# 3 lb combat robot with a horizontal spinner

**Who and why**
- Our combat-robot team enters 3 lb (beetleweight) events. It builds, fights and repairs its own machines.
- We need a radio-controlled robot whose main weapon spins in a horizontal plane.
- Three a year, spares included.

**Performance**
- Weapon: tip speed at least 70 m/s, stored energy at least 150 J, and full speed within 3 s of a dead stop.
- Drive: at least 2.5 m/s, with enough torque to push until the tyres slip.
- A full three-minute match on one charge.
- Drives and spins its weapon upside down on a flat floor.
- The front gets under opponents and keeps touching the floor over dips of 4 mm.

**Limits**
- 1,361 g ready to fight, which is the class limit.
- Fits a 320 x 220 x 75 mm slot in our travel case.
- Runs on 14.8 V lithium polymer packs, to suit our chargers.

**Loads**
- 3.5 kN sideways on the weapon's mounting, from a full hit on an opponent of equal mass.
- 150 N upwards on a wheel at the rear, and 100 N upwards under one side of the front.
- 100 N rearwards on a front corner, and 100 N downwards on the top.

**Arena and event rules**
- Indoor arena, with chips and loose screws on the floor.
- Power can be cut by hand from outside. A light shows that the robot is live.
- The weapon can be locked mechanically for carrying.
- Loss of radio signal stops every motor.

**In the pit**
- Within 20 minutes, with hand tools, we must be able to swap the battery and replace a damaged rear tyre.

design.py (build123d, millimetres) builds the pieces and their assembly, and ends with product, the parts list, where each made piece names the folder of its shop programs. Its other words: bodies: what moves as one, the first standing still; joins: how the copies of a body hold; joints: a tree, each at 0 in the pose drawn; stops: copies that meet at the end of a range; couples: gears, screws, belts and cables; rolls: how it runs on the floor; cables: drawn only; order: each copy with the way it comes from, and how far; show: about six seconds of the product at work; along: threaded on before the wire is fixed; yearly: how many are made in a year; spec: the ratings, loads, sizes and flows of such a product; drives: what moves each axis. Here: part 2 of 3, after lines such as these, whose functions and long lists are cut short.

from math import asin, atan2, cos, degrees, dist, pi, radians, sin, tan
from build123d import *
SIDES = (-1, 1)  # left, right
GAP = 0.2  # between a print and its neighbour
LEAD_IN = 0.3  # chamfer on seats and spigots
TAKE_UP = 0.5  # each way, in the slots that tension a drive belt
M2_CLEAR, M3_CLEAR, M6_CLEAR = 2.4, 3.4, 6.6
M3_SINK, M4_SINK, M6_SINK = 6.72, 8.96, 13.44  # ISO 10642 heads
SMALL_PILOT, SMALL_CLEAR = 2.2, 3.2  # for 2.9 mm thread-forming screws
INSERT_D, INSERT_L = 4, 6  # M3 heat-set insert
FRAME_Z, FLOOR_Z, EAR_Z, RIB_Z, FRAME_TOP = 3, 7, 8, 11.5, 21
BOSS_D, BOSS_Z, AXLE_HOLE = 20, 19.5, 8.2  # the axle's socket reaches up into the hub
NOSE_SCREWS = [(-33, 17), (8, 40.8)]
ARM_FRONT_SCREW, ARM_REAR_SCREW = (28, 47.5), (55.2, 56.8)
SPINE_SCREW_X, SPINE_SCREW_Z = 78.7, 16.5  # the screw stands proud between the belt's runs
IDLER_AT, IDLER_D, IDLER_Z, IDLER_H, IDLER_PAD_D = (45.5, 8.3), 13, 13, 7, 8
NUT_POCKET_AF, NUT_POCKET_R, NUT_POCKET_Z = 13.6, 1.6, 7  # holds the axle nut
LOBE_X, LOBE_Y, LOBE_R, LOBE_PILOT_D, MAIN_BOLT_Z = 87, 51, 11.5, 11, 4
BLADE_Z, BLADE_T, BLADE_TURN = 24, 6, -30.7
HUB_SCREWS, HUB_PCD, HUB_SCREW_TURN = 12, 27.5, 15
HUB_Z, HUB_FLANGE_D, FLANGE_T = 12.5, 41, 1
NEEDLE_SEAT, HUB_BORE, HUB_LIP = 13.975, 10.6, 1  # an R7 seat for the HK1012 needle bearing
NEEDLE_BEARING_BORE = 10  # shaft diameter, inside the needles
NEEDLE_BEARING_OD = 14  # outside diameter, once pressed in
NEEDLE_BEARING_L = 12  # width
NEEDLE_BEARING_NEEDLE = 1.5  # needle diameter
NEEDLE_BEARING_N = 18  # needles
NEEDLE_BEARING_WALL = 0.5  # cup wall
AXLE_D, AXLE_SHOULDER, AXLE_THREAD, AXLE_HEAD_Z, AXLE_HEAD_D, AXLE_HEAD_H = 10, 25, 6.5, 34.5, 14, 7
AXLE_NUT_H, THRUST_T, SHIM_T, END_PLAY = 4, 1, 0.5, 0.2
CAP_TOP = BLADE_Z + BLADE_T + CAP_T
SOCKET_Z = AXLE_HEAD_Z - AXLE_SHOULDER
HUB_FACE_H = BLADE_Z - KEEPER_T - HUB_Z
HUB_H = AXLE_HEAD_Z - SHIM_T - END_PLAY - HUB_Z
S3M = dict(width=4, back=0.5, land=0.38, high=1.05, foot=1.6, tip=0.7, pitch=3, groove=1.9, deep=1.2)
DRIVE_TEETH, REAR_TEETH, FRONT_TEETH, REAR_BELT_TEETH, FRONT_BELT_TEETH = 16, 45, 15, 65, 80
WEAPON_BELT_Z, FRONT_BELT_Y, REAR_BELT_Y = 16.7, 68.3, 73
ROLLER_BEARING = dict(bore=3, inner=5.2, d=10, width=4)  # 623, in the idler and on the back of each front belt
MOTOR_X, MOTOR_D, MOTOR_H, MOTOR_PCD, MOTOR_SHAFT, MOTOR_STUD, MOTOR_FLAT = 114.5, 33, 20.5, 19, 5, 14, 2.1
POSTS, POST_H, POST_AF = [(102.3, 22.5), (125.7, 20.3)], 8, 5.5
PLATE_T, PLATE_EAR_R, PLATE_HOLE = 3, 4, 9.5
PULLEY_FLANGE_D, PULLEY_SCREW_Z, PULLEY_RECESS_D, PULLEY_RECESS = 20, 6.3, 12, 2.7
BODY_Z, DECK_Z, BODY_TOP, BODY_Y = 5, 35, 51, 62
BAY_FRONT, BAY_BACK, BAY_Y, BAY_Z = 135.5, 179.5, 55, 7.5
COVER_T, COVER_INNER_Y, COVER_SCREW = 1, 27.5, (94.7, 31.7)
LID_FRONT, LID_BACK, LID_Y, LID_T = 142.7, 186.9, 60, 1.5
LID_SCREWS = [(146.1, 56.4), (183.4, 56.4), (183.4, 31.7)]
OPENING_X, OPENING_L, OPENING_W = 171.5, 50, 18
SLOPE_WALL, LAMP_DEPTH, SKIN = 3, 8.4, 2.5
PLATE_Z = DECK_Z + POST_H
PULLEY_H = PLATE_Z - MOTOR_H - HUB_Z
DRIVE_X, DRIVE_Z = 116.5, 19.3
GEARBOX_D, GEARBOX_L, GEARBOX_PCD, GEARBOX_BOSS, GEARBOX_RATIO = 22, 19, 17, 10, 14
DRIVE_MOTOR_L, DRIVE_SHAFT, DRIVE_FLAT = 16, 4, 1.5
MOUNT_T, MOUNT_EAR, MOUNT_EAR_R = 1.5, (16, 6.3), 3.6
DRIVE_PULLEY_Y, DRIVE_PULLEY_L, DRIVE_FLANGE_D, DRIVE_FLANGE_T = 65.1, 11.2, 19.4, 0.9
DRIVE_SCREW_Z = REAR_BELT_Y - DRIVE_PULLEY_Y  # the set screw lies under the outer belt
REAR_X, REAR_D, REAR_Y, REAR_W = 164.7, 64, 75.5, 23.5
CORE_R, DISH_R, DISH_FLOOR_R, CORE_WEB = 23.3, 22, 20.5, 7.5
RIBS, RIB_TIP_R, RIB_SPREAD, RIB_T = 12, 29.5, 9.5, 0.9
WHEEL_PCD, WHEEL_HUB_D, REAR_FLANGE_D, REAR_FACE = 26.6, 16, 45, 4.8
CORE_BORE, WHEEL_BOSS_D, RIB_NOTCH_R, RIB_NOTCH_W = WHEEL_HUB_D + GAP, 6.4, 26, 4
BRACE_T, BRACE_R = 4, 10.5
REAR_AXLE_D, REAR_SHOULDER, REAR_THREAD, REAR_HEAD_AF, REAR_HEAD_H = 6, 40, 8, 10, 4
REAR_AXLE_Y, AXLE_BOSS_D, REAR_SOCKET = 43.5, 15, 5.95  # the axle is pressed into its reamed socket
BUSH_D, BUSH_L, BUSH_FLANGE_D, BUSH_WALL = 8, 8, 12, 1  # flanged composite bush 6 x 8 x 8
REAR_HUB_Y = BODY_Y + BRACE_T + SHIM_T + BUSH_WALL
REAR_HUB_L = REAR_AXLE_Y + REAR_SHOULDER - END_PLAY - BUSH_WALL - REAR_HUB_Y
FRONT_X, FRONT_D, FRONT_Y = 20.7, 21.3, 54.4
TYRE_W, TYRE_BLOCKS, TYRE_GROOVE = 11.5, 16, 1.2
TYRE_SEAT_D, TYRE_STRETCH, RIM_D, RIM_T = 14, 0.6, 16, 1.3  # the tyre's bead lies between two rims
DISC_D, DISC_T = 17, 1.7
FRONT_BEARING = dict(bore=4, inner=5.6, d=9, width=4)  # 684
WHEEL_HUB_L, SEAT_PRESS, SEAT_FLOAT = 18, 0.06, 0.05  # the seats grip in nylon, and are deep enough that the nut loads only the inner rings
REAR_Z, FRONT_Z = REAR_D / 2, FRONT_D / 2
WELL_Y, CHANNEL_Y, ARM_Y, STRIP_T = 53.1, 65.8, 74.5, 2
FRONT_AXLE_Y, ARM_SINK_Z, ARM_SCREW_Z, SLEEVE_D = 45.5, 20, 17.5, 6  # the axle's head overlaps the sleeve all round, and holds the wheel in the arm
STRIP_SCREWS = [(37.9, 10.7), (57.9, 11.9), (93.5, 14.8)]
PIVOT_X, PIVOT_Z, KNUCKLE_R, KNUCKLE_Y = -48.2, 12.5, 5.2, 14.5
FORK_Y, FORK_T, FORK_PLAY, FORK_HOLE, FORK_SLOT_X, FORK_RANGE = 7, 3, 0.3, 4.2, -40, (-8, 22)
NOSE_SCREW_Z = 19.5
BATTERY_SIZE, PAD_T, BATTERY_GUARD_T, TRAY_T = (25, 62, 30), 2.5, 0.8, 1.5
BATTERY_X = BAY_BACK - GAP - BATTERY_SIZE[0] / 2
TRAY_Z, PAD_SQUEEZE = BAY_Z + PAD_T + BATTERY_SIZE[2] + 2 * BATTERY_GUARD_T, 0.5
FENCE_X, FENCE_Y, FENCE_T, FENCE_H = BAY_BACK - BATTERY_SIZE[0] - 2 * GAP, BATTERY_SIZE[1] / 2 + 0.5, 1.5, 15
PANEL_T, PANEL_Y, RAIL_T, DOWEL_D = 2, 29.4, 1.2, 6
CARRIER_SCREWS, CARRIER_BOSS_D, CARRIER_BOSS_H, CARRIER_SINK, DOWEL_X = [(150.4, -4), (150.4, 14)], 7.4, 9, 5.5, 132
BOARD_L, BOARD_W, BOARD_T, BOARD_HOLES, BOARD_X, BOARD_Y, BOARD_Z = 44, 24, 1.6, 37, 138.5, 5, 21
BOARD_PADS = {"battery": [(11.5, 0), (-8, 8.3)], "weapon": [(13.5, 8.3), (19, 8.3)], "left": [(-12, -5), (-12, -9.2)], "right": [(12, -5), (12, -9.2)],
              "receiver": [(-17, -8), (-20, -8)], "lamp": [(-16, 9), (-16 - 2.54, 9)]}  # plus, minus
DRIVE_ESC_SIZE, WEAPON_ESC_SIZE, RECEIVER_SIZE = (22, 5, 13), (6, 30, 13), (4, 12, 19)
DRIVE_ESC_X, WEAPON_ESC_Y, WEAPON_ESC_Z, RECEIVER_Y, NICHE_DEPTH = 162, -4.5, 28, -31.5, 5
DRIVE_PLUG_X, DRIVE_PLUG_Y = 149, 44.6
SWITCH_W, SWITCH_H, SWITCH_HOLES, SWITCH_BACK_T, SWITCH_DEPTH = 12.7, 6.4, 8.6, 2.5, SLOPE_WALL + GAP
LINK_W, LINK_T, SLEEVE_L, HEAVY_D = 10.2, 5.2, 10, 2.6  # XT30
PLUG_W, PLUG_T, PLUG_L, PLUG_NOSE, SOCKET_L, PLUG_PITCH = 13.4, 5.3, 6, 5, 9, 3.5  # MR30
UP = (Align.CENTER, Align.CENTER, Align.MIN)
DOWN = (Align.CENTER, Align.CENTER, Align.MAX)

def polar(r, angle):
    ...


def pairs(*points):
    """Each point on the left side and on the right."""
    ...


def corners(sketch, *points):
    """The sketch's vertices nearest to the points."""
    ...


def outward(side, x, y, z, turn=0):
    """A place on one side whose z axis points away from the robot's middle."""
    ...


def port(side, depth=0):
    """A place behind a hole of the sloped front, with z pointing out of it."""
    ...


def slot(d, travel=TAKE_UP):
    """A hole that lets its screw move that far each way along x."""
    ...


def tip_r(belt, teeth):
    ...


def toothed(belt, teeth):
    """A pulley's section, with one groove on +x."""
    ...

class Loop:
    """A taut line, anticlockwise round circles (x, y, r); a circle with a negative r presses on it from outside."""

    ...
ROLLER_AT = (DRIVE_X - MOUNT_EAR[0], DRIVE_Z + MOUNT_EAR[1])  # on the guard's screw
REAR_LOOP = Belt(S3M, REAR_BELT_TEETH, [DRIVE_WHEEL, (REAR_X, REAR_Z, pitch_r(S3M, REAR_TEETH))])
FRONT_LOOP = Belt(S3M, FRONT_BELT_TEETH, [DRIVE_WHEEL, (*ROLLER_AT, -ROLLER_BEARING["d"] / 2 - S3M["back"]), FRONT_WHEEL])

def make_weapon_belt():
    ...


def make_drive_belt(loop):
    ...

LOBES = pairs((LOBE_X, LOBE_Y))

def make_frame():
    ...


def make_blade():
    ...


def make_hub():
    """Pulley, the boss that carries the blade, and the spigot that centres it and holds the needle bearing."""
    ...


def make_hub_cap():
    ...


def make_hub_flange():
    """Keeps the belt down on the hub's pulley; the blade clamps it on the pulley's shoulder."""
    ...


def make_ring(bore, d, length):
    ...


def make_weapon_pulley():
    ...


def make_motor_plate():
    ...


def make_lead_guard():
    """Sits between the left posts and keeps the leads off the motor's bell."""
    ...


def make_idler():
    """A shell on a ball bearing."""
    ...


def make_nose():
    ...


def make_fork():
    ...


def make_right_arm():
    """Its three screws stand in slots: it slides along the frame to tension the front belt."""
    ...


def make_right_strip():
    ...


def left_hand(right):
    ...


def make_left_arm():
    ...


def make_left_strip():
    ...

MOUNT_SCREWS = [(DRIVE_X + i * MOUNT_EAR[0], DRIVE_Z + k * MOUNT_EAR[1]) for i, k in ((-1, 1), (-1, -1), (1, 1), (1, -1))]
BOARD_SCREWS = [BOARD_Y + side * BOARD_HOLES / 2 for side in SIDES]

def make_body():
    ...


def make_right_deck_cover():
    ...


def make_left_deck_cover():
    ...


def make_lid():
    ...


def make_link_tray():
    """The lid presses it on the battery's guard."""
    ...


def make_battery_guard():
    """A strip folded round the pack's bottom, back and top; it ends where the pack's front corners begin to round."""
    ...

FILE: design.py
def make_carrier():
    """Board, switch and weapon controller are fixed and wired on it at the bench. It slides forward on two dowels, and walls the battery in"""
    back, front, cheek_y = port(1, SWITCH_DEPTH + SWITCH_H), FENCE_X - PANEL_T, PANEL_Y - PANEL_T
    with BuildPart() as carrier:
        with BuildSketch(Plane.YZ.offset(front)):  # the panel props the lid; its windows let a driver through
            with Locations((0, BAY_Z)):
                Rectangle(2 * PANEL_Y, BODY_TOP - BAY_Z, align=(Align.CENTER, Align.MIN))
            with Locations((BOARD_SCREWS[0], 18)):
                RectangleRounded(10, 14, 2, mode=Mode.SUBTRACT)
            with Locations((BOARD_SCREWS[1] - 1.5, 25)):
                RectangleRounded(10, 26, 2, mode=Mode.SUBTRACT)
        extrude(amount=PANEL_T)
        with Locations(*[(x, y, BAY_Z) for x, y in CARRIER_SCREWS]):
            Cylinder(CARRIER_BOSS_D / 2, CARRIER_BOSS_H, align=UP)
        for y in BOARD_SCREWS:  # a rail and a post for each of the board's screws
            with Locations((BAY_FRONT, y, BAY_Z)):
                Box(front - BAY_FRONT, DOWEL_D + 2, RAIL_T, align=(Align.MIN, Align.CENTER, Align.MIN))
                Box(1.5, DOWEL_D + 2, BOARD_Z - BAY_Z, align=(Align.MIN, Align.CENTER, Align.MIN))
            with Locations(Location((BOARD_X, y, BOARD_Z), (0, 90, 0))):
                Cylinder(DOWEL_D / 2, BOARD_X - DOWEL_X, align=DOWN)
        chamfer(carrier.edges().filter_by(GeomType.CIRCLE).group_by(Axis.X)[0], LEAD_IN)
        with BuildSketch(Plane.XZ.offset(-cheek_y)):  # the cheek takes the push of the switch's key; leads pass through it
            low, high = [(back * Pos(way * SWITCH_W / 2, 0, -1)).position for way in SIDES]
            Polygon((BAY_FRONT, BAY_Z), (FENCE_X, BAY_Z), (FENCE_X, high.Z), (high.X, high.Z), (low.X, low.Z), (BAY_FRONT, low.Z - 3), align=None)
            with Locations((145, 19.3)):
                RectangleRounded(11, 18.4, 2, mode=Mode.SUBTRACT)
        extrude(amount=-PANEL_T)
        with Locations(back):  # the switch is screwed to this plate
            Box(SWITCH_W, SWITCH_W, SWITCH_BACK_T, align=DOWN)
            with GridLocations(0, SWITCH_HOLES, 1, 2):
                Hole(M2_CLEAR / 2, SWITCH_BACK_T)
        with Locations(*[Location((BOARD_X, y, BOARD_Z), (0, 90, 0)) for y in BOARD_SCREWS]):
            Hole(SMALL_PILOT / 2, BOARD_X - DOWEL_X)
        with Locations(*[(x, y, BAY_Z + CARRIER_BOSS_H) for x, y in CARRIER_SCREWS]):
            Hole(SMALL_PILOT / 2, CARRIER_BOSS_H)
    return carrier.part


# ---------------------------------------------------------------- drive

def make_gearbox_plate():
    """Its ears are slotted: the gearmotor slides to tension the rear belt."""
    with BuildPart() as plate:
        with BuildSketch() as plan:
            x, y, r = *MOUNT_EAR, MOUNT_EAR_R
            Rectangle(2 * x, 2 * y)
            Circle(GEARBOX_D / 2 + 0.3)
            with GridLocations(2 * x, 2 * y, 2, 2):
                Circle(r)
            fillet(corners(plan, *pairs((x - r, y), (r - x, y))), 1.5)
            fillet(corners(plan, *pairs((9.4, y), (-9.4, y))), 3)
            Circle(GEARBOX_BOSS / 2 + 0.15, mode=Mode.SUBTRACT)
            with PolarLocations(GEARBOX_PCD / 2, 4):
                Circle(2.8 / 2, mode=Mode.SUBTRACT)
            with GridLocations(2 * x, 2 * y, 2, 2):
                add(slot(M3_CLEAR), mode=Mode.SUBTRACT)
        extrude(amount=MOUNT_T)
    return plate.part


def make_right_brace():
    """Ties the rear axle to the gearbox plate, so that the belt keeps its tension."""
    x, z = MOUNT_SCREWS[2]
    with BuildPart() as brace:
        with BuildSketch(Plane.XZ.offset(-BODY_Y)):
            add(Loop([(x, z, 4), (x, DRIVE_Z + 1, 4), (REAR_X, REAR_Z, BRACE_R)]).outline())
        extrude(amount=-BRACE_T)
        with Locations(outward(1, x + MOUNT_EAR_R + TAKE_UP + GAP, BODY_Y, DRIVE_Z)):  # step over the plate
            Box(12, 30, MOUNT_T, align=(Align.MAX, Align.CENTER, Align.MIN), mode=Mode.SUBTRACT)
        with Locations(outward(1, x, BODY_Y, z)):
            Hole(SMALL_CLEAR / 2)
        with Locations(outward(1, REAR_X, BODY_Y + BRACE_T, REAR_Z)):
            Hole(REAR_AXLE_D / 2 + 0.05)
    return brace.part


def make_left_brace():
    return left_hand(make_right_brace())


def core_section():
    with BuildSketch() as rib:  # a forked rib keys the tread
        with Locations((CORE_R, 0)):
            Rectangle(2, 1.6)
        for side in SIDES:
            tip, root = polar(RIB_TIP_R, side * RIB_SPREAD), (CORE_R + 0.5, 0)
            with Locations(Location(root, degrees(atan2(tip[1], tip[0] - root[0])))):
                Rectangle(dist(root, tip), RIB_T, align=(Align.MIN, Align.CENTER))
    with BuildSketch() as section:
        Circle(CORE_R)
        with PolarLocations(0, RIBS):
            add(rib.sketch)
    return section.sketch


def core_blank():
    with BuildPart() as blank:
        extrude(core_section(), REAR_W)
        with BuildSketch(Plane.XY.offset(REAR_W / 2)):  # the tread flows through this notch in the ribs, and can't slide off
            Circle(REAR_D / 2)
            Circle(RIB_NOTCH_R, mode=Mode.SUBTRACT)
        extrude(amount=RIB_NOTCH_W / 2, both=True, mode=Mode.SUBTRACT)
    return blank.part


def core_dish():
    """A facet from each rib to the next."""
    with BuildPart() as dish:
        for z, r in ((CORE_WEB, DISH_FLOOR_R), (REAR_W, DISH_R)):
            with BuildSketch(Plane.XY.offset(z)):
                RegularPolygon(r, RIBS)
        loft()
    return dish.part


def wheel_pockets(r):
    """Four pockets out to that radius, between the spokes that take the wheel's screws"""
    with BuildSketch() as pockets:
        Circle(r)
        Circle(WHEEL_HUB_D / 2 + 2, mode=Mode.SUBTRACT)
        with PolarLocations(0, 2, angular_range=180):
            Rectangle(REAR_D, WHEEL_BOSS_D, mode=Mode.SUBTRACT)
        fillet(pockets.vertices(), 1.5)
    return pockets.sketch


def make_wheel_core():
    with BuildPart() as core:
        add(core_blank())
        add(core_dish(), mode=Mode.SUBTRACT)
        extrude(wheel_pockets(CORE_R - SKIN), CORE_WEB - SKIN, mode=Mode.SUBTRACT)
        Hole(CORE_BORE / 2)
        with PolarLocations(WHEEL_PCD / 2, 4):
            Hole(SMALL_CLEAR / 2)
    return core.part


def tread_blank():
    with BuildPart() as blank:
        Cylinder(REAR_D / 2, REAR_W, align=UP)
        fillet(blank.edges().filter_by(GeomType.CIRCLE), 1)
    return blank.part


def make_tread():
    with BuildPart() as tread:
        add(tread_blank())
        add(core_blank(), mode=Mode.SUBTRACT)
    return tread.part


def wheel_seat(bearing):
    """Diameter and depth."""
    return bearing["d"] - SEAT_PRESS, bearing["width"] + SEAT_FLOAT


def wheel_hub_bore(bearing):
    """Half section of the seats for two bearings"""
    (d, w), waist, length = wheel_seat(bearing), bearing["d"] / 2 - 0.7, WHEEL_HUB_L
    with BuildSketch(Plane.XZ) as bore:
        Polygon((0, 0), (d / 2 + LEAD_IN, 0), (d / 2, LEAD_IN), (d / 2, w), (waist, w), (waist, length - w), (d / 2, length - w),
                (d / 2, length - LEAD_IN), (d / 2 + LEAD_IN, length), (0, length), align=None)
    return bore.sketch


def make_rear_pulley():
    """The belt slides on from outboard; the wheel is its second flange."""
    face = REAR_Y - REAR_HUB_Y
    with BuildPart() as pulley:
        Cylinder(WHEEL_HUB_D / 2, REAR_HUB_L, align=UP)
        chamfer(pulley.edges().filter_by(GeomType.CIRCLE), 0.5)
        with BuildSketch(Plane.XY.offset(face)):
            add(toothed(S3M, REAR_TEETH))
            add(wheel_pockets(tip_r(S3M, REAR_TEETH) - S3M["deep"] - 2), mode=Mode.SUBTRACT)
        extrude(amount=-REAR_FACE)
        with Locations((0, 0, face - REAR_FACE)):
            Cylinder(REAR_FLANGE_D / 2, FLANGE_T, align=DOWN)
        with Locations((0, 0, REAR_HUB_L), Rot(180, 0, 0)):  # for the two bushes
            CounterSinkHole((BUSH_D - SEAT_PRESS) / 2, BUSH_D / 2 + BUSH_WALL / 2, counter_sink_angle=90)
        with PolarLocations(WHEEL_PCD / 2, 4):
            with Locations((0, 0, face)):  # bosses for the wheel's screws
                Cylinder(WHEEL_BOSS_D / 2 - 0.1, 8.7, align=DOWN)
            Hole(SMALL_PILOT / 2)
    return pulley.part


def make_front_hub():
    with BuildPart() as hub:
        with BuildSketch():  # ribs bite into the tyre's bead
            Circle(TYRE_SEAT_D / 2)
            with PolarLocations(TYRE_SEAT_D / 2 - 0.2, 12):
                Circle(0.6)
        extrude(amount=TYRE_W)
        with Locations((0, 0, 0), (0, 0, TYRE_W - RIM_T)):  # the outer rim is the belt's flange too
            Cylinder(RIM_D / 2, RIM_T, align=UP)
        with BuildSketch(Plane.XY.offset(TYRE_W)):
            add(toothed(S3M, FRONT_TEETH))
        extrude(amount=WHEEL_HUB_L - TYRE_W)
        with Locations((0, 0, WHEEL_HUB_L)):
            Cylinder(DISC_D / 2, DISC_T, align=DOWN)
        revolve(wheel_hub_bore(FRONT_BEARING), Axis.Z, mode=Mode.SUBTRACT)
    return hub.part


def make_front_tyre():
    with BuildPart() as tyre:
        Cylinder(FRONT_D / 2, TYRE_W, align=UP)
        for row, way in enumerate((1, -1)):  # two rows of staggered blocks
            with BuildSketch(Plane.XY.offset(row * TYRE_W)):
                with PolarLocations(FRONT_D / 2, TYRE_BLOCKS, (row + 0.5) * 180 / TYRE_BLOCKS):
                    Rectangle(2 * TYRE_GROOVE, 2)
            extrude(amount=way * (TYRE_W / 2 - 0.5), mode=Mode.SUBTRACT)
        with Locations((0, 0, TYRE_W), Rot(180, 0, 0)):
            CounterBoreHole((TYRE_SEAT_D - TYRE_STRETCH) / 2, RIM_D / 2, RIM_T)
    return tyre.part


def wheel_spacer(bearing):
    """Bore, diameter and length of the tube between a wheel's inner rings"""
    return bearing["bore"] + 0.1, bearing["bore"] + 2, WHEEL_HUB_L - 2 * bearing["width"]


def front_sleeve():
    """Bore, diameter and length."""
    return FRONT_BEARING["bore"] + 0.1, SLEEVE_D, WELL_Y - FRONT_AXLE_Y


def make_front_sleeve():
    """Spreads the axle's load in the arm, and takes the nut's clamp off the nylon"""
    return make_ring(*front_sleeve())


def make_front_spacer():
    return make_ring(*wheel_spacer(FRONT_BEARING))


def make_power_board():
    """Fuses and splits the battery's current, and makes 5 V for the receiver"""
    with BuildPart() as board:
        with BuildSketch():
            Rectangle(BOARD_L, BOARD_W)
            with GridLocations(BOARD_HOLES, 0, 2, 1):
                Circle(SMALL_CLEAR / 2, mode=Mode.SUBTRACT)
            with Locations(*BOARD_PADS["battery"], *BOARD_PADS["weapon"]):  # for the heavy wires
                Circle(2.15 / 2, mode=Mode.SUBTRACT)
        extrude(amount=BOARD_T)
    return board.part


# ---------------------------------------------------------------- bought units

def make_weapon_motor_base():
    with BuildPart() as base:
        with BuildSketch():
            Circle(6.5)
            for turn in (45, -45):
                SlotCenterToCenter(MOTOR_PCD, 6, rotation=turn)
            with Locations((0, -11)):  # where the leads leave
                Rectangle(9, 11)
        extrude(amount=4)
        Cylinder(5.6, MOTOR_H - 3, align=UP)
        with PolarLocations(MOTOR_PCD / 2, 4, 45):
            Hole(3 / 2)
        CounterBoreHole(4.2 / 2, 4, 0.5)
    return base.part


def make_weapon_motor_windings():
    with BuildPart() as stator:
        with Locations((0, 0, 6)):
            Cylinder(7.5, 11, align=UP)
            with PolarLocations(10, 12):
                add(make_coil())
        with Locations((0, 0, 8.2)):  # tooth tips
            Cylinder(14, 6.5, align=UP)
        with PolarLocations(12, 12, 15):
            Box(8, 0.8, 2 * MOTOR_H, mode=Mode.SUBTRACT)
        Hole(5.6)
    return stator.part


def make_coil():
    with BuildPart() as coil:
        Box(6.4, 4, 11, align=UP)
        fillet(coil.edges().filter_by(Axis.X), 1.6)
    return coil.part


def make_weapon_motor_bell():
    with BuildPart() as bell:
        with Locations((0, 0, 6.5)):
            Cylinder(MOTOR_D / 2, MOTOR_H - 7.5, align=UP)
            Cylinder(MOTOR_D / 2 - 1, MOTOR_H - 9, align=UP, mode=Mode.SUBTRACT)
        with Locations((0, 0, 7.5)):  # fourteen magnets
            with PolarLocations(MOTOR_D / 2 - 1.5, 14):
                Box(1.5, 5, 8, align=UP)
        with BuildSketch(Plane.XY.offset(MOTOR_H)):  # air windows
            with PolarLocations(11, 6, 30):
                RectangleRounded(6.5, 6, 1.2)
        extrude(amount=-3, mode=Mode.SUBTRACT)
        with Locations((0, 0, MOTOR_H)):
            Cylinder(13 / 2, 2.5, align=DOWN)
            Cylinder(4 / 2, MOTOR_H - 0.5, align=DOWN)
            Cylinder(MOTOR_SHAFT / 2, MOTOR_STUD, align=UP)
        with Locations((MOTOR_FLAT, 0, MOTOR_H + PULLEY_H - PULLEY_SCREW_Z)):  # the maker files this flat
            Box(2, MOTOR_SHAFT, 4, align=(Align.MIN, Align.CENTER, Align.CENTER), mode=Mode.SUBTRACT)
    return bell.part


def make_gearbox():
    with BuildPart() as box:
        Cylinder(GEARBOX_D / 2, GEARBOX_L, align=DOWN)
        chamfer(box.edges().filter_by(GeomType.CIRCLE), 0.4)
        Cylinder(GEARBOX_BOSS / 2, MOUNT_T, align=UP)
        with PolarLocations(GEARBOX_PCD / 2, 4):
            Hole(2.5 / 2, 4.5)
        Hole(DRIVE_SHAFT / 2 + 0.05)
    return box.part


def make_drive_stator():
    with BuildPart() as stator:
        with Locations((0, 0, -GEARBOX_L)):
            Cylinder(9.5, 2.5, align=DOWN)
            Cylinder(3, DRIVE_MOTOR_L - 2.5, align=DOWN)
        with Locations((0, 0, -GEARBOX_L - 4)):
            Cylinder(8.3, DRIVE_MOTOR_L - 7, align=DOWN)
        with PolarLocations(7, 9):
            with Locations((0, 0, -GEARBOX_L - 3)):
                Box(5, 0.8, DRIVE_MOTOR_L, align=DOWN, mode=Mode.SUBTRACT)
        Hole(2.1 / 2)
    return stator.part


def make_drive_rotor():
    with BuildPart() as rotor:
        with Locations((0, 0, -GEARBOX_L - DRIVE_MOTOR_L)):
            Cylinder(10.5, DRIVE_MOTOR_L - 3, align=UP)
            with Locations((0, 0, 1.5)):
                Cylinder(8.6, DRIVE_MOTOR_L, align=UP, mode=Mode.SUBTRACT)
            Cylinder(2 / 2, DRIVE_MOTOR_L + GEARBOX_L / 2 - 0.5, align=UP)
            with PolarLocations(5.5, 5):
                Hole(1.8)
    return rotor.part


def d_section(play=0):
    with BuildSketch() as section:
        Circle(DRIVE_SHAFT / 2 + play)
        with Locations((DRIVE_FLAT + play, 0)):
            Rectangle(2, DRIVE_SHAFT, align=(Align.MIN, Align.CENTER), mode=Mode.SUBTRACT)
    return section.sketch


def make_drive_shaft():
    with BuildPart() as shaft:
        extrude(d_section(), DRIVE_PULLEY_Y + DRIVE_PULLEY_L - BODY_Y)
        with Locations((0, 0, MOUNT_T + 1)):
            Cylinder(DRIVE_SHAFT / 2, GEARBOX_L / 2 + MOUNT_T + 1, align=DOWN)
    return shaft.part


def make_drive_pulley():
    with BuildPart() as pulley:
        extrude(toothed(S3M, DRIVE_TEETH), DRIVE_PULLEY_L)
        with Locations((0, 0, 0), (0, 0, DRIVE_PULLEY_L - DRIVE_FLANGE_T)):
            Cylinder(DRIVE_FLANGE_D / 2, DRIVE_FLANGE_T, align=UP)
        with BuildSketch(Plane.XZ):  # the flange is dished, and rolled on round a raised middle
            with Locations((0, DRIVE_PULLEY_L)):
                Polygon((5.2, 0), (5.6, -0.4), (8, -0.4), (9.2, 0), align=None)
        revolve(axis=Axis.Z, mode=Mode.SUBTRACT)
        extrude(d_section(0.01), DRIVE_PULLEY_L, mode=Mode.SUBTRACT)
        with Locations((0, 0, DRIVE_SCREW_Z)):
            Cylinder(3 / 2, DRIVE_FLANGE_D, rotation=(0, 90, 0), align=UP, mode=Mode.SUBTRACT)
    return pulley.part


def make_outer_ring(inner, d, width):
    with BuildPart() as ring:
        Cylinder(d / 2, width, align=UP)
        with Locations((0, 0, 0), (0, 0, width - 0.3)):  # shields
            Cylinder((inner + 3 * d) / 8, 0.3, align=UP, mode=Mode.SUBTRACT)
        Hole(inner / 2 + 0.1)
    return ring.part


def make_needle_bearing_cup():
    with BuildPart() as cup:
        Cylinder(NEEDLE_BEARING_OD / 2, NEEDLE_BEARING_L)
        fillet(cup.edges().filter_by(GeomType.CIRCLE), 0.8 * NEEDLE_BEARING_WALL)  # drawn and rolled over
        Cylinder(NEEDLE_BEARING_OD / 2 - NEEDLE_BEARING_WALL, NEEDLE_BEARING_L - 2 * NEEDLE_BEARING_WALL, mode=Mode.SUBTRACT)
        Cylinder(NEEDLE_BEARING_BORE / 2 + 0.2 * NEEDLE_BEARING_NEEDLE, NEEDLE_BEARING_L, mode=Mode.SUBTRACT)  # the lips keep the cage in
    return Pos(0, 0, NEEDLE_BEARING_L / 2) * cup.part


def make_needle_bearing_needles():
    middle, room = (NEEDLE_BEARING_BORE + NEEDLE_BEARING_NEEDLE) / 2, NEEDLE_BEARING_L - 2 * NEEDLE_BEARING_WALL
    with BuildPart() as needles:
        Cylinder(middle + 0.25 * NEEDLE_BEARING_NEEDLE, room - 0.2)  # the cage
        Cylinder(middle - 0.2 * NEEDLE_BEARING_NEEDLE, room, mode=Mode.SUBTRACT)
        with PolarLocations(middle, NEEDLE_BEARING_N):
            Cylinder(NEEDLE_BEARING_NEEDLE / 2 - 0.01, room - 0.4 * NEEDLE_BEARING_NEEDLE - 0.6)
    return Pos(0, 0, NEEDLE_BEARING_L / 2) * needles.part


def make_bush():
    """Its flange stands on z = 0."""
    with BuildPart() as bush:
        Cylinder(BUSH_D / 2, BUSH_L - BUSH_WALL, align=DOWN)
        chamfer(bush.edges().group_by(Axis.Z)[0], LEAD_IN)
        Cylinder(BUSH_FLANGE_D / 2, BUSH_WALL, align=UP)
        with Locations((0, 0, BUSH_WALL)):
            CounterSinkHole(REAR_AXLE_D / 2 + 0.01, REAR_AXLE_D / 2 + 0.5, counter_sink_angle=90)
    return bush.part


def make_pack(size, r):
    """A battery, or a board in its shrink sleeve."""
    with BuildPart() as pack:
        Box(*size, align=UP)
        fillet(pack.edges().filter_by(Axis((0, 0, 0), [v == max(size) for v in size])), r)
    return pack.part


def make_switch_body():
    with BuildPart() as switch:
        Box(SWITCH_W, SWITCH_W, SWITCH_H, align=DOWN)
        Hole(4 / 2, 5.5)
        with Locations(Location((0, 0, -SWITCH_H), (180, 0, 0))):
            with GridLocations(0, SWITCH_HOLES, 1, 2):
                Hole(2 / 2, 4.5)
    return switch.part


def plug_section(wall):
    """An MR30's shell, square at one end and round at the other, so that it mates one way only."""
    with BuildSketch() as shape:
        Rectangle(PLUG_W - 2 * wall, PLUG_T - 2 * wall)
        fillet(shape.vertices().group_by(Axis.X)[-1], PLUG_T / 2 - wall - 0.4)
    return shape.sketch


def make_motor_socket():
    """MR30, on a controller; it mates along z."""
    with BuildPart() as socket:
        extrude(plug_section(0), SOCKET_L, dir=(0, 0, -1))
        extrude(plug_section(0.7), PLUG_NOSE, dir=(0, 0, -1), mode=Mode.SUBTRACT)
        with GridLocations(PLUG_PITCH, 0, 3, 1):
            Cylinder(1, SOCKET_L, align=DOWN)
    return socket.part


def make_motor_plug():
    """MR30, on a motor's leads; it mates along z."""
    with BuildPart() as plug:
        extrude(plug_section(0), PLUG_L, dir=(0, 0, 1))
        extrude(plug_section(0.75), PLUG_NOSE, dir=(0, 0, -1))
        with GridLocations(PLUG_PITCH, 0, 3, 1):
            Cylinder(1, PLUG_NOSE, align=DOWN, mode=Mode.SUBTRACT)
    return plug.part


def make_lamp():
    with BuildPart() as lamp:
        Cylinder(5 / 2, 8.6, align=UP)
        fillet(lamp.edges().group_by(Axis.Z)[-1], 2.45)
        Cylinder(5.8 / 2, 1, align=UP)
        Box(3, 0.5, 4, align=DOWN)
    return lamp.part


def make_link_socket():
    """XT30, on the battery's leads; it mates along z."""
    with BuildPart() as socket:
        with BuildSketch():
            RectangleRounded(LINK_W, LINK_T, 1.3)
        extrude(amount=-5)
        Box(5, 2, 6, align=UP)
        with Locations((-2.5, 0)):  # one barrel is square at its back, as a key
            Box(2, 4, 6, align=(Align.MAX, Align.CENTER, Align.MIN))
        with GridLocations(5, 0, 2, 1):
            Cylinder(2, 6, align=UP)
            Cylinder(1.1, 6, align=UP, mode=Mode.SUBTRACT)
    return socket.part


def make_link_plug():
    """XT30, on the robot's leads; it mates along z."""
    with BuildPart() as plug:
        with BuildSketch():
            RectangleRounded(LINK_W, LINK_T, 1.3)
        extrude(amount=5.5, both=True)
        with BuildSketch(Plane.XY.offset(5.5)):
            SlotCenterToCenter(5, 4.1)
            with Locations((-2.5, 0)):  # the square end is plus, as on the socket
                Rectangle(2.05, 4.1, align=(Align.MAX, Align.CENTER))
            with GridLocations(5, 0, 2, 1):
                Circle(1, mode=Mode.SUBTRACT)
        extrude(amount=-6, mode=Mode.SUBTRACT)
    return plug.part


def make_link_sleeve():
    with BuildPart() as sleeve:
        with BuildSketch():
            RectangleRounded(11, 6, 1.7)
        with BuildSketch(Plane.XY.offset(-SLEEVE_L)):
            RectangleRounded(9, 4.6, 2)
        loft()
        with GridLocations(4, 0, 2, 1):
            Hole(HEAVY_D / 2 + 0.1)
    return sleeve.part


def make_link_tape():
    """Stuck on the lid at the opening's edge, and folded back; it keeps the leads off the laminate's edge."""
    with BuildPart() as tape:
        with BuildSketch(Plane.XZ):
            Polygon((-5, 0), (0, 0), (0, 1.2), (-5.8, 6.2), (-6.1, 5.8), (-0.5, 1), (-0.5, 0.5), (-5, 0.5), align=None)
        extrude(amount=9, both=True)
    return tape.part


# ---------------------------------------------------------------- fasteners

def hexagon(af):
    with BuildSketch() as shape:
        RegularPolygon(af / 2, 6, major_radius=False)
    return shape.sketch


def make_screw(kind, d, length, head_d, head_h, key):
    """kind: cap, button, sunk, hex, set, or pan and tapping with a cross recess."""
    with BuildPart() as screw:
        r, top = head_d / 2, 0 if kind in ("sunk", "set") else head_h
        point = 0.8 * d if kind == "tapping" else 0.12 * d
        with BuildSketch(Plane.XZ):
            Polygon((0, 0), (0, -length), (0.1 * d if kind == "tapping" else d / 2 - point, -length), (d / 2, point - length), (d / 2, 0), align=None)
            if kind == "sunk":
                Polygon((0, 0), (0, -r), (r, 0), align=None)
            elif kind == "cap":
                Polygon((0, 0), (r, 0), (r, top * 0.9), (r - top * 0.1, top), (0, top), align=None)
            elif kind in ("button", "pan", "tapping"):
                rim = top * (0.15 if kind == "button" else 0.46)
                with BuildLine():
                    Polyline((0.42 * r, top), (0, top), (0, 0), (r, 0), (r, rim))
                    RadiusArc((r, rim), (0.42 * r, top), -1.15 * r)
                make_face()
        revolve(axis=Axis.Z)
        if kind == "hex":
            extrude(hexagon(head_d), head_h)
            return screw.part
        with BuildSketch(Plane.XY.offset(top)):
            if kind in ("pan", "tapping"):
                Rectangle(key, key / 4.5)
                Rectangle(key / 4.5, key)
            else:
                add(hexagon(key))
        extrude(amount=-0.6 * head_h, mode=Mode.SUBTRACT)
    return screw.part


def make_blade_axle():
    """The shoulder's end is at z = 0."""
    with BuildPart() as axle:
        with Locations((0, 0, AXLE_SHOULDER)):
            Cylinder(AXLE_HEAD_D / 2, AXLE_HEAD_H, align=UP)
        chamfer(axle.edges().group_by(Axis.Z)[-1], LEAD_IN)
        with BuildSketch(Plane.XY.offset(AXLE_SHOULDER + 1)):  # straight knurl
            with PolarLocations(AXLE_HEAD_D / 2, 48):
                Rectangle(0.4, 0.4, rotation=45)
        extrude(amount=AXLE_HEAD_H - 2, mode=Mode.SUBTRACT)
        with Locations((0, 0, AXLE_SHOULDER + AXLE_HEAD_H)):
            Cone(2, 4.3, 0.8, align=DOWN, mode=Mode.SUBTRACT)
        with BuildSketch(Plane.XY.offset(AXLE_SHOULDER + AXLE_HEAD_H)):
            add(hexagon(5))
        extrude(amount=-4.2, mode=Mode.SUBTRACT)
        Cylinder(AXLE_D / 2 - 0.01, AXLE_SHOULDER, align=UP)
        Cylinder(8 / 2, AXLE_THREAD, align=DOWN)
        chamfer(axle.edges().group_by(Axis.Z)[0], 0.4)
    return axle.part

def make_rear_axle():
    """The head's underside is at z = 0."""
    with BuildPart() as axle:
        extrude(hexagon(REAR_HEAD_AF), REAR_HEAD_H, dir=(0, 0, -1))
        Cylinder(REAR_AXLE_D / 2 - 0.01, REAR_SHOULDER, align=UP)
        Cylinder(5 / 2, REAR_SHOULDER + REAR_THREAD, align=UP)
        chamfer(axle.edges().group_by(Axis.Z)[-1], LEAD_IN)
    return axle.part


def make_nut(d, af, height, crown=0, flange=0):
    """crown: the height of a nylon insert's collar; flange: its diameter."""
    with BuildPart() as nut:
        extrude(hexagon(af), height)
        with BuildSketch(Plane.XZ):
            Polygon((0, 0), (af / 2, 0), (af * 0.6, af * 0.07), (af * 0.6, height - af * 0.07), (af / 2, height), (0, height), align=None)
        revolve(axis=Axis.Z, mode=Mode.INTERSECT)
        if crown:
            Cylinder(af * 0.47, height + crown, align=UP)
            fillet(nut.edges().group_by(Axis.Z)[-1], af * 0.07)
        if flange:
            Cylinder(flange / 2, 1, align=UP)
        Hole(d / 2)
    return nut.part


def make_insert():
    with BuildPart() as insert:
        Cylinder(INSERT_D / 2, INSERT_L, align=DOWN)
        Hole(3 / 2)
    return insert.part


def make_post():
    with BuildPart() as post:
        extrude(hexagon(POST_AF), POST_H)
        Cylinder(3 / 2, 6, align=DOWN)
        with Locations((0, 0, POST_H)):
            Hole(3 / 2, 6)
    return post.part


# ---------------------------------------------------------------- places

ON_BLADE = Rot(0, 0, BLADE_TURN)
MOTOR_PLACE = Location((MOTOR_X, 0, PLATE_Z), (180, 0, 0)) * Rot(0, 0, 180)
REAR_PHASE, FRONT_PHASE = REAR_LOOP.phase(1), FRONT_LOOP.phase(2)
PULLEY_PLACE = Pos(MOTOR_X, 0, HUB_Z)
BELL_PLACE = Location((MOTOR_X, 0, PLATE_Z), (180, 0, 0))
SOCKET_PLACE = Location((172, 4.5, 57.8), (62, 0, 0)) * Rot(0, 0, 25)
PLUG_PLACE = Location((171, -8.5, 53), (-70, 0, 0)) * Rot(0, 0, 10)
SLEEVE_PLACES = [SOCKET_PLACE * Pos(0, 0, -5), PLUG_PLACE * Pos(0, 0, -5.5)]
BOARD_PLACE = Plane((BOARD_X, BOARD_Y, BOARD_Z), x_dir=(0, 1, 0), z_dir=(1, 0, 0)).location
SWITCH_PLACE = port(1, SWITCH_DEPTH)
DRIVE_ESC_Y = FENCE_Y + FENCE_T + DRIVE_ESC_SIZE[1] / 2
WEAPON_ESC_X = FENCE_X - PANEL_T - WEAPON_ESC_SIZE[0] / 2
RECEIVER_X = BAY_FRONT - NICHE_DEPTH + RECEIVER_SIZE[0] / 2
WEAPON_PLUG_AT = (FENCE_X - PANEL_T - PLUG_T / 2, WEAPON_ESC_Y - WEAPON_ESC_SIZE[1] / 2 - SOCKET_L, WEAPON_ESC_Z)
MOTOR_PLUG_PLACES = [*[Plane((DRIVE_PLUG_X, side * DRIVE_PLUG_Y, BAY_Z + PLUG_W / 2), x_dir=(0, 0, 1), z_dir=(-1, 0, 0)).location for side in SIDES],
                     Plane(WEAPON_PLUG_AT, x_dir=(0, 0, 1), z_dir=(0, -1, 0)).location]  # left drive, right drive, weapon
IDLER_BEARING_Z = IDLER_Z + (IDLER_H - ROLLER_BEARING["width"]) / 2


def at_motor(side, y=BODY_Y):
    return outward(side, DRIVE_X, y, DRIVE_Z)


def at_rear(side, y):
    return outward(side, REAR_X, y, REAR_Z, REAR_PHASE)


def at_front(side, y):
    return outward(side, FRONT_X, y, FRONT_Z, FRONT_PHASE)


def at_roller(side, y):
    return outward(side, ROLLER_AT[0], y, ROLLER_AT[1])


def circle(d, count, start=0):
    return [Pos(*polar(d / 2, start + 360 * k / count)) for k in range(count)]


if __name__ == "__main__":
    FLIP = Rot(180, 0, 0)
    fork, core, tread, tyre = make_fork(), make_wheel_core(), make_tread(), make_front_tyre()
    rear_pulley, front_hub, drive_pulley, gearbox_plate = make_rear_pulley(), make_front_hub(), make_drive_pulley(), make_gearbox_plate()
    gearbox, drive_stator, drive_rotor, drive_shaft = make_gearbox(), make_drive_stator(), make_drive_rotor(), make_drive_shaft()
    rear_belt, front_belt, front_spacer, axle_sleeve = make_drive_belt(REAR_LOOP), make_drive_belt(FRONT_LOOP), make_front_spacer(), make_front_sleeve()
    roller_inner, front_inner = [make_ring(b["bore"], b["inner"], b["width"]) for b in (ROLLER_BEARING, FRONT_BEARING)]
    roller_outer, front_outer = [make_outer_ring(b["inner"], b["d"], b["width"]) for b in (ROLLER_BEARING, FRONT_BEARING)]
    front_bearings = [at_front(s, FRONT_Y + offset) for s in SIDES for offset in (0, WHEEL_HUB_L - FRONT_BEARING["width"])]
    axle_washer, rear_shim, nut_shim, front_shim = [make_ring(bore + 0.1, d, SHIM_T) for bore, d in ((10, 15), (6, 12), (5, 10), (4, 6))]
    front_washer, main_washer, rear_axle, bush = make_ring(4.3, 9, 0.8), make_ring(6.4, 25, 1.5), make_rear_axle(), make_bush()
    hub_screw, arm_screw, spine_screw, plate_screw = [make_screw("button", 3, length, 5.7, 1.65, 2) for length in (14, 14, 12, 8)]
    pan_screw, guard_screw, switch_screw = make_screw("tapping", 3.5, 9.5, 6.6, 2.6, 3.6), make_screw("pan", 3, 20, 5.6, 2.4, 3), make_screw("pan", 2, 6, 4, 1.6, 2)
    wheel_screw, small_screw, board_screw = [make_screw("tapping", 2.9, length, 5.5, 2.4, 3) for length in (16, 13, 8)]
    carrier_screw, motor_plug, motor_socket = make_screw("sunk", 2.9, 9.5, CARRIER_SINK, 1.7, 2), make_motor_plug(), make_motor_socket()
    motor_screw, gearbox_screw = make_screw("cap", 3, 6, 5.5, 3, 2.5), make_screw("button", 2.5, 5, 4.7, 1.4, 1.5)
    sunk_screw, main_bolt = make_screw("sunk", 3, 16, M3_SINK, 1.86, 2), make_screw("sunk", 6, 45, M6_SINK, 3.72, 4)
    front_axle, set_screw = make_screw("hex", 4, 35, 7, 2.8, 0), make_screw("set", 3, 4, 3, 2.6, 1.5)
    lock_nut, flange_nut, m5_nut, main_nut = make_nut(4, 7, 3.2, 1.8), make_nut(4, 7, 4.6, 1.8, 9.5), make_nut(5, 8, 4.7, 1.5), make_nut(6, 10, 5.2, 1.8)
    post, insert, sleeve, drive_esc = make_post(), make_insert(), make_link_sleeve(), make_pack(DRIVE_ESC_SIZE, 1)

    assembly = Compound(children=[
        Location() * make_frame(),  # Frame-1
        Location() * make_body(),  # Body-1
        Location() * make_nose(),  # Nose-1
        Location() * make_left_arm(),  # Left arm-1
        Location() * make_right_arm(),  # Right arm-1
        Location() * make_left_strip(),  # Left strip-1
        Location() * make_right_strip(),  # Right strip-1
        Location() * make_left_deck_cover(),  # Left deck cover-1
        Location() * make_right_deck_cover(),  # Right deck cover-1
        Pos(0, 0, BODY_TOP) * make_lid(),  # Lid-1
        *[Pos(x, y, MAIN_BOLT_Z) * FLIP * main_bolt for x, y in LOBES],  # Main bolt
        *[Pos(x, y, DECK_Z + COVER_T) * main_washer for x, y in LOBES],  # Main washer
        *[Pos(x, y, DECK_Z + COVER_T + 1.5) * main_nut for x, y in LOBES],  # Main nut
        *[Pos(x, y, DECK_Z + COVER_T) * pan_screw for x, y in pairs(COVER_SCREW)],  # Cover screw
        *[Pos(x, y, BODY_TOP + LID_T) * pan_screw for x, y in pairs(*LID_SCREWS)],  # Lid screw
        *[Pos(x, y, NOSE_SCREW_Z) * sunk_screw for x, y in pairs(*NOSE_SCREWS)],  # Nose screw
        *[Pos(x, y, ARM_SINK_Z) * sunk_screw for x, y in pairs(ARM_FRONT_SCREW)],  # Arm front screw
        *[Pos(x, y, ARM_SCREW_Z) * arm_screw for x, y in pairs(ARM_REAR_SCREW)],  # Arm rear screw
        *[at_roller(s, ARM_Y) * guard_screw for s in SIDES],  # Guard screw
        *[at_roller(s, BODY_Y) * insert for s in SIDES],  # Guard insert
        *[at_roller(s, FRONT_BELT_Y - ROLLER_BEARING["width"] / 2) * roller_inner for s in SIDES],  # Roller inner
        *[at_roller(s, FRONT_BELT_Y - ROLLER_BEARING["width"] / 2) * roller_outer for s in SIDES],  # Roller outer
        *[outward(s, x, ARM_Y, z) * pan_screw for s in SIDES for x, z in STRIP_SCREWS],  # Strip screw
        Pos(SPINE_SCREW_X, 0, SPINE_SCREW_Z) * spine_screw,  # Spine screw-1
        *[outward(-1, PIVOT_X, -s * FORK_Y - FORK_T / 2, PIVOT_Z) * fork for s in SIDES],  # Fork
        outward(1, PIVOT_X, KNUCKLE_Y, PIVOT_Z) * make_screw("sunk", 4, 35, M4_SINK, 2.48, 2.5),  # Fork bolt-1
        outward(-1, PIVOT_X, KNUCKLE_Y, PIVOT_Z) * lock_nut,  # Fork nut-1

        Pos(0, 0, BLADE_Z) * ON_BLADE * make_blade(),  # Blade-1
        Pos(0, 0, HUB_Z) * ON_BLADE * make_hub(),  # Hub-1
        Pos(0, 0, HUB_Z + HUB_FACE_H) * ON_BLADE * make_hub_flange(),  # Hub flange-1
        Pos(0, 0, BLADE_Z + BLADE_T) * ON_BLADE * make_hub_cap(),  # Hub cap-1
        *[Pos(0, 0, CAP_TOP) * ON_BLADE * p * hub_screw for p in circle(HUB_PCD, HUB_SCREWS, HUB_SCREW_TURN)],  # Hub screw
        Pos(0, 0, HUB_Z + HUB_H - HUB_LIP - NEEDLE_BEARING_L) * make_needle_bearing_needles(),  # Blade bearing inner-1
        Pos(0, 0, HUB_Z + HUB_H - HUB_LIP - NEEDLE_BEARING_L) * make_needle_bearing_cup(),  # Blade bearing outer-1
        Pos(0, 0, BOSS_Z) * make_ring(AXLE_D + 0.1, BOSS_D, THRUST_T),  # Thrust washer-1
        Pos(0, 0, AXLE_HEAD_Z - SHIM_T) * axle_washer,  # Axle washer-1
        Pos(0, 0, SOCKET_Z) * make_blade_axle(),  # Blade axle-1
        Pos(0, 0, NUT_POCKET_Z - AXLE_NUT_H) * make_nut(8, 13, AXLE_NUT_H),  # Axle nut-1
        Pos(0, 0, WEAPON_BELT_Z) * make_weapon_belt(),  # Weapon belt-1
        Pos(*IDLER_AT, IDLER_Z) * make_idler(),  # Idler-1
        Pos(*IDLER_AT, IDLER_BEARING_Z) * roller_inner,  # Idler bearing inner-1
        Pos(*IDLER_AT, IDLER_BEARING_Z) * roller_outer,  # Idler bearing outer-1
        Pos(*IDLER_AT, RIB_Z) * make_ring(3.2, 6, IDLER_BEARING_Z - RIB_Z),  # Idler spacer-1
        Pos(*IDLER_AT, IDLER_BEARING_Z + ROLLER_BEARING["width"]) * hub_screw,  # Idler axle-1
        MOTOR_PLACE * make_weapon_motor_base(),  # Weapon motor base-1
        MOTOR_PLACE * make_weapon_motor_windings(),  # Weapon motor stator-1
        BELL_PLACE * make_weapon_motor_bell(),  # Weapon motor rotor-1
        PULLEY_PLACE * make_weapon_pulley(),  # Weapon pulley-1
        PULLEY_PLACE * Location((MOTOR_FLAT + 4, 0, PULLEY_SCREW_Z), (0, 90, 0)) * set_screw,  # Weapon set screw-1
        PULLEY_PLACE * Pos(0, 0, PULLEY_RECESS) * FLIP * m5_nut,  # Pulley nut-1
        Pos(MOTOR_X, 0, PLATE_Z) * make_motor_plate(),  # Motor plate-1
        Pos(MOTOR_X, 0, DECK_Z) * make_lead_guard(),  # Lead guard-1
        *[Pos(MOTOR_X, 0, PLATE_Z + PLATE_T) * p * motor_screw for p in circle(MOTOR_PCD, 4, 45)],  # Motor screw
        *[Pos(x, y, DECK_Z) * insert for x, y in pairs(*POSTS)],  # Post insert
        *[Pos(x, y, DECK_Z) * post for x, y in pairs(*POSTS)],  # Post
        *[Pos(x, y, PLATE_Z + PLATE_T) * plate_screw for x, y in pairs(*POSTS)],  # Plate screw

        *[at_motor(s) * gearbox for s in SIDES],  # Gearbox
        *[at_motor(s) * drive_stator for s in SIDES],  # Drive stator
        *[at_motor(s) * drive_rotor for s in SIDES],  # Drive rotor
        *[at_motor(s) * drive_shaft for s in SIDES],  # Drive shaft
        *[at_motor(s) * gearbox_plate for s in SIDES],  # Gearbox plate
        *[at_motor(s, BODY_Y + MOUNT_T) * p * gearbox_screw for s in SIDES for p in circle(GEARBOX_PCD, 4)],  # Gearbox screw
        *[outward(s, x, BODY_Y + (BRACE_T if z > DRIVE_Z else MOUNT_T), z) * small_screw for s in SIDES for x, z in MOUNT_SCREWS[1:]],  # Mount screw
        Location() * make_left_brace(),  # Left brace-1
        Location() * make_right_brace(),  # Right brace-1
        *[at_motor(s, DRIVE_PULLEY_Y) * drive_pulley for s in SIDES],  # Drive pulley
        *[at_motor(s, DRIVE_PULLEY_Y) * Location((DRIVE_FLAT + 4, 0, DRIVE_SCREW_Z), (0, 90, 0)) * set_screw for s in SIDES],  # Drive set screw
        *[Pos(0, s * REAR_BELT_Y) * rear_belt for s in SIDES],  # Rear belt
        *[Pos(0, s * FRONT_BELT_Y) * front_belt for s in SIDES],  # Front belt
        *[at_rear(s, REAR_Y) * core for s in SIDES],  # Wheel core
        *[at_rear(s, REAR_Y) * tread for s in SIDES],  # Tread
        *[at_rear(s, REAR_HUB_Y) * rear_pulley for s in SIDES],  # Rear pulley
        *[at_rear(s, REAR_Y + CORE_WEB) * p * wheel_screw for s in SIDES for p in circle(WHEEL_PCD, 4)],  # Wheel screw
        *[outward(s, REAR_X, REAR_AXLE_Y, REAR_Z) * rear_axle for s in SIDES],  # Rear axle
        *[at_rear(s, BODY_Y + BRACE_T) * rear_shim for s in SIDES],  # Rear shim
        *[at_rear(s, REAR_HUB_Y) * end * bush for s in SIDES for end in (FLIP, Pos(0, 0, REAR_HUB_L))],  # Rear bush
        *[at_rear(s, REAR_AXLE_Y + REAR_SHOULDER) * nut_shim for s in SIDES],  # Rear nut shim
        *[at_rear(s, REAR_AXLE_Y + REAR_SHOULDER + SHIM_T) * m5_nut for s in SIDES],  # Rear wheel nut
        *[at_front(s, FRONT_Y) * front_hub for s in SIDES],  # Front hub
        *[at_front(s, FRONT_Y) * tyre for s in SIDES],  # Front tyre
        *[outward(s, FRONT_X, FRONT_AXLE_Y, FRONT_Z, 30) * FLIP * front_axle for s in SIDES],  # Front axle
        *[at_front(s, FRONT_AXLE_Y) * axle_sleeve for s in SIDES],  # Front sleeve
        *[at_front(s, WELL_Y) * front_washer for s in SIDES],  # Front washer
        *[at_front(s, FRONT_Y + WHEEL_HUB_L + SHIM_T) * flange_nut for s in SIDES],  # Front wheel nut
        *[p * front_inner for p in front_bearings],  # Front bearing inner
        *[p * front_outer for p in front_bearings],  # Front bearing outer
        *[at_front(s, FRONT_Y + FRONT_BEARING["width"]) * front_spacer for s in SIDES],  # Front spacer
        *[at_front(s, FRONT_Y + offset) * front_shim for s in SIDES for offset in (-SHIM_T, WHEEL_HUB_L)],  # Front shim

        Pos(BATTERY_X, 0, BAY_Z) * make_pack((BATTERY_SIZE[0] - 8, BATTERY_SIZE[1] - 20, PAD_T + PAD_SQUEEZE), 0.2),  # Battery pad-1
        Pos(BATTERY_X, 0, BAY_Z + PAD_T + BATTERY_GUARD_T) * make_pack(BATTERY_SIZE, 2),  # Battery-1
        Pos(BATTERY_X, 0, BAY_Z + PAD_T) * make_battery_guard(),  # Battery guard-1
        Pos(BATTERY_X, 0, TRAY_Z) * make_link_tray(),  # Link tray-1
        Location() * make_carrier(),  # Carrier-1
        *[Pos(x, y, BODY_Z) * FLIP * carrier_screw for x, y in CARRIER_SCREWS],  # Carrier screw
        BOARD_PLACE * make_power_board(),  # Power board-1
        *[BOARD_PLACE * Pos(s * BOARD_HOLES / 2, 0, BOARD_T) * board_screw for s in SIDES],  # Board screw
        *[Pos(DRIVE_ESC_X, s * DRIVE_ESC_Y, BAY_Z) * drive_esc for s in SIDES],  # Drive controller
        Pos(WEAPON_ESC_X, WEAPON_ESC_Y, WEAPON_ESC_Z - WEAPON_ESC_SIZE[2] / 2) * make_pack(WEAPON_ESC_SIZE, 1.2),  # Weapon controller-1
        *[p * motor_socket for p in MOTOR_PLUG_PLACES],  # Motor socket
        *[p * motor_plug for p in MOTOR_PLUG_PLACES],  # Motor plug
        Pos(RECEIVER_X, RECEIVER_Y, 12) * make_pack(RECEIVER_SIZE, 0.8),  # Receiver-1
        SWITCH_PLACE * make_switch_body(),  # Power switch-1
        SWITCH_PLACE * make_screw("set", 4, 4.5, 4, 3, 2.4),  # Power switch screw-1
        *[SWITCH_PLACE * Pos(0, s * SWITCH_HOLES / 2, -SWITCH_H - SWITCH_BACK_T) * FLIP * switch_screw for s in SIDES],  # Switch mount screw
        port(-1, LAMP_DEPTH + 1) * make_lamp(),  # Power lamp-1
        SOCKET_PLACE * make_link_socket(),  # Link socket-1
        PLUG_PLACE * make_link_plug(),  # Link plug-1
        *[p * sleeve for p in SLEEVE_PLACES],  # Link sleeve
        Pos(OPENING_X - OPENING_W / 2, 15, BODY_TOP + LID_T) * make_link_tape(),  # Link tape-1
    ])


def made(name, material, finish, **more):
    return {name: {"folder": name.lower().replace(" ", "_"), "material": material, "finish": finish, **more}}


def bought(name, what, finish="zinc steel", **more):
    return {name: {"bought": what, "finish": finish, **more}}


def thread(d, pitch, start, end, male=False):
    return {"male": male, "d": d, "pitch": pitch, "from": list(start), "to": list(end)}


def copies(name, *numbers):
    return [f"{name}-{n}" for n in numbers]


def first(name, count):
    return copies(name, *range(1, count + 1))


RED, BLACK, NYLON, BLACK_STEEL = "#8c1418 plastic", "#1e1e20 plastic", "#b9b6b4 plastic", "blackened steel"
WEAPON_MOTOR = "brushless outrunner motor 2806.5, 1300 KV, 38 A, shaft M5, holes on 19"
GEARMOTOR = "brushless motor 21 mm, 2300 KV, 12 A, with planetary gearbox 22 mm, 14:1, shaft 4 with a flat"
NEEDLE_BEARING = "drawn cup needle bearing HK1012, 10 x 14 x 12"
SWITCH = "screw-operated power switch, 40 A"
CONNECTOR = "MR30 connector pair, three poles, keyed, 30 A"
PIECES = [
    made("Frame", "aluminium 7075-T6", "aluminium"),
    made("Body", "PA12", RED),
    made("Nose", "PA12", RED),
    made("Left arm", "PA12", BLACK),
    made("Right arm", "PA12", BLACK),
    made("Left strip", "PA12", BLACK),
    made("Right strip", "PA12", BLACK),
    made("Left deck cover", "PA12", BLACK),
    made("Right deck cover", "PA12", BLACK),
    made("Left brace", "PA12", BLACK),
    made("Right brace", "PA12", BLACK),
    made("Lid", "phenolic laminate", "#4a4b4d plastic"),
    made("Link tray", "PA12", RED),
    made("Carrier", "PA12", RED),
    made("Battery guard", "titanium grade 2", "#807e78 steel"),
    made("Fork", "wear steel 450 HB", "#4c4b49 steel"),
    made("Blade", "wear steel 450 HB", "#4c4b49 steel"),
    made("Hub", "aluminium 7075-T6", "aluminium"),
    made("Hub flange", "PA12", BLACK),
    made("Hub cap", "titanium grade 2", "#807e78 steel"),
    made("Idler", "PA12", BLACK),
    made("Weapon pulley", "aluminium 7075-T6", "aluminium"),
    made("Motor plate", "titanium grade 2", "#807e78 steel"),
    made("Lead guard", "PA12", BLACK),
    made("Gearbox plate", "titanium grade 2", "#807e78 steel"),
    made("Wheel core", "PA12", RED),
    made("Tread", "silicone", "#c9c0ac rubber"),
    made("Rear pulley", "PA12", NYLON),
    made("Front hub", "PA12", NYLON),
    made("Front sleeve", "aluminium 7075-T6", "aluminium"),
    made("Front spacer", "aluminium 7075-T6", "aluminium"),
    made("Power board", "FR4", "green"),
    bought("Weapon motor base", WEAPON_MOTOR, "black anodised", material="aluminium 7075", grams=6.6,
           threads=[thread(3, 0.5, (*polar(MOTOR_PCD / 2, a), 0), (*polar(MOTOR_PCD / 2, a), 4)) for a in range(45, 360, 90)]),
    bought("Weapon motor stator", WEAPON_MOTOR, "copper", material="copper on silicon steel", grams=19.7),
    bought("Weapon motor rotor", WEAPON_MOTOR, "#6c6a62 steel", material="aluminium and steel", grams=20.7,
           threads=[thread(5, 0.8, (0, 0, MOTOR_H + 6), (0, 0, MOTOR_H + MOTOR_STUD), True)]),
    bought("Gearbox", GEARMOTOR, "steel", material="steel and aluminium", grams=22,
           threads=[thread(2.5, 0.45, (*polar(GEARBOX_PCD / 2, a), 0), (*polar(GEARBOX_PCD / 2, a), -4.5)) for a in range(0, 360, 90)]),
    bought("Drive stator", GEARMOTOR, "copper", material="copper on silicon steel", grams=10),
    bought("Drive rotor", GEARMOTOR, "black anodised", material="aluminium and steel", grams=8),
    bought("Drive shaft", GEARMOTOR, "steel", material="hardened steel", grams=3),
    bought("Drive pulley", "timing pulley S3M, 16 teeth, two flanges, 9 mm face, D bore 4", "aluminium", material="aluminium 6061", grams=4.3,
           threads=[thread(3, 0.5, (DRIVE_FLAT, 0, DRIVE_SCREW_Z), (7, 0, DRIVE_SCREW_Z))]),
    bought("Front tyre", "toy tyre 21 x 12, rubber, staggered blocks, with an inner bead", "black rubber", material="rubber", grams=2.2),
    # Stretched 4.5 %, it pulls about 25 N in each run, and slips on the motor's pulley at 0.6 N m of the blade: twice what the motor gives
    bought("Weapon belt", "polyurethane stretch lug belt for sewing machines MB310, 6 wide, endless, 310 long", "#a8741c rubber", material="rubber", grams=4.5, flexible=True),
    bought("Rear belt", "timing belt S3M, 4 wide, endless, 195 long, 65 teeth", "black rubber", material="rubber", grams=1.6, flexible=True),
    bought("Front belt", "timing belt S3M, 4 wide, endless, 240 long, 80 teeth", "black rubber", material="rubber", grams=2, flexible=True),
    # Static rating 6.95 kN, about 4.1 kN on a 12.9 shoulder; its middle lies in the blade's plane
    bought("Blade bearing inner", NEEDLE_BEARING, "steel", material="bearing steel 100Cr6 needles in a steel cage", grams=2.16),
    bought("Blade bearing outer", NEEDLE_BEARING, "steel", material="case-hardened sheet steel", grams=2.64),
    bought("Thrust washer", "thrust washer 10 x 20 x 1, oiled sintered bronze", "bronze", material="sintered bronze"),
    bought("Idler bearing inner", "BEARING 623", "steel"),
    bought("Idler bearing outer", "BEARING 623", "steel"),
    bought("Idler spacer", "aluminium round spacer M3 x 3, plain, outside 6", "aluminium", material="aluminium 6061"),
    bought("Roller inner", "BEARING 623", "steel"),
    bought("Roller outer", "BEARING 623", "steel"),
    bought("Rear bush", "flanged composite bush 6 x 8 x 8, flange 12", "steel", material="mild steel strip with sintered bronze and PTFE lining", grams=1.79),
    bought("Front bearing inner", "BEARING 684", "steel"),
    bought("Front bearing outer", "BEARING 684", "steel"),
    bought("Blade axle", "shoulder screw 10 x 25, M8, knurled head 14, 12.9", BLACK_STEEL, material="alloy steel 12.9", grams=25.5,
           threads=[thread(8, 1.25, (0, 0, 0), (0, 0, -AXLE_THREAD), True)]),
    bought("Idler axle", "ISO7380 M3x14", BLACK_STEEL),
    bought("Axle washer", "thrust washer 10 x 15 x 0.5, brass", "brass", material="brass"),
    bought("Rear shim", "shim ring 6 x 12 x 0.5, steel, DIN 988", "steel", material="steel"),
    bought("Rear nut shim", "shim ring 5 x 10 x 0.5, steel, DIN 988", "steel", material="steel"),
    bought("Front shim", "shim ring 4 x 6 x 0.5, steel", "steel", material="steel"),
    bought("Axle nut", "ISO4035 M8"),
    bought("Pulley nut", "ISO7040 M5"),
    bought("Main bolt", "countersunk socket screw M6 x 45, titanium grade 5", "#807e78 steel", material="titanium grade 5", grams=6.3,
           threads=[thread(6, 1, (0, 0, -21), (0, 0, -45), True)]),
    bought("Main washer", "large or penny washer M6, 25 x 1.5, zinc steel", material="steel"),
    bought("Main nut", "ISO7040 M6"),
    bought("Cover screw", "TAPPING 3.5x9.5"),
    bought("Lid screw", "TAPPING 3.5x9.5"),
    bought("Strip screw", "TAPPING 3.5x9.5"),
    bought("Wheel screw", "TAPPING 2.9x16"),
    bought("Guard screw", "ISO7045 M3x20", BLACK_STEEL),
    bought("Guard insert", "INSERT M3x6", "brass"),
    bought("Mount screw", "TAPPING 2.9x13", BLACK_STEEL),
    bought("Board screw", "TAPPING 2.9x8"),
    bought("Carrier screw", "countersunk thread-forming screw for plastics 2.9 x 9.5, zinc steel", material="steel", threads=[thread(2.9, -1.3, (0, 0, -1.7), (0, 0, -9.5), True)]),
    bought("Switch mount screw", "ISO7045 M2x6"),
    bought("Nose screw", "ISO10642 M3x16", BLACK_STEEL),
    bought("Arm front screw", "ISO10642 M3x16", BLACK_STEEL),
    bought("Arm rear screw", "ISO7380 M3x14", "stainless steel"),
    bought("Spine screw", "ISO7380 M3x12", "stainless steel"),
    bought("Hub screw", "ISO7380 M3x14", BLACK_STEEL),
    bought("Plate screw", "ISO7380 M3x8", "stainless steel"),
    bought("Motor screw", "ISO4762 M3x6", BLACK_STEEL),
    bought("Gearbox screw", "ISO7380 M2.5x5", BLACK_STEEL),
    bought("Weapon set screw", "ISO4026 M3x4", BLACK_STEEL),
    bought("Drive set screw", "ISO4026 M3x4", BLACK_STEEL),
    bought("Fork bolt", "ISO10642 M4x35"),
    bought("Fork nut", "ISO10511 M4"),
    bought("Rear axle", "hexagon-head shoulder screw 6 x 40, M5, 12.9", "steel", material="alloy steel 12.9",
           threads=[thread(5, 0.8, (0, 0, REAR_SHOULDER), (0, 0, REAR_SHOULDER + REAR_THREAD), True)]),
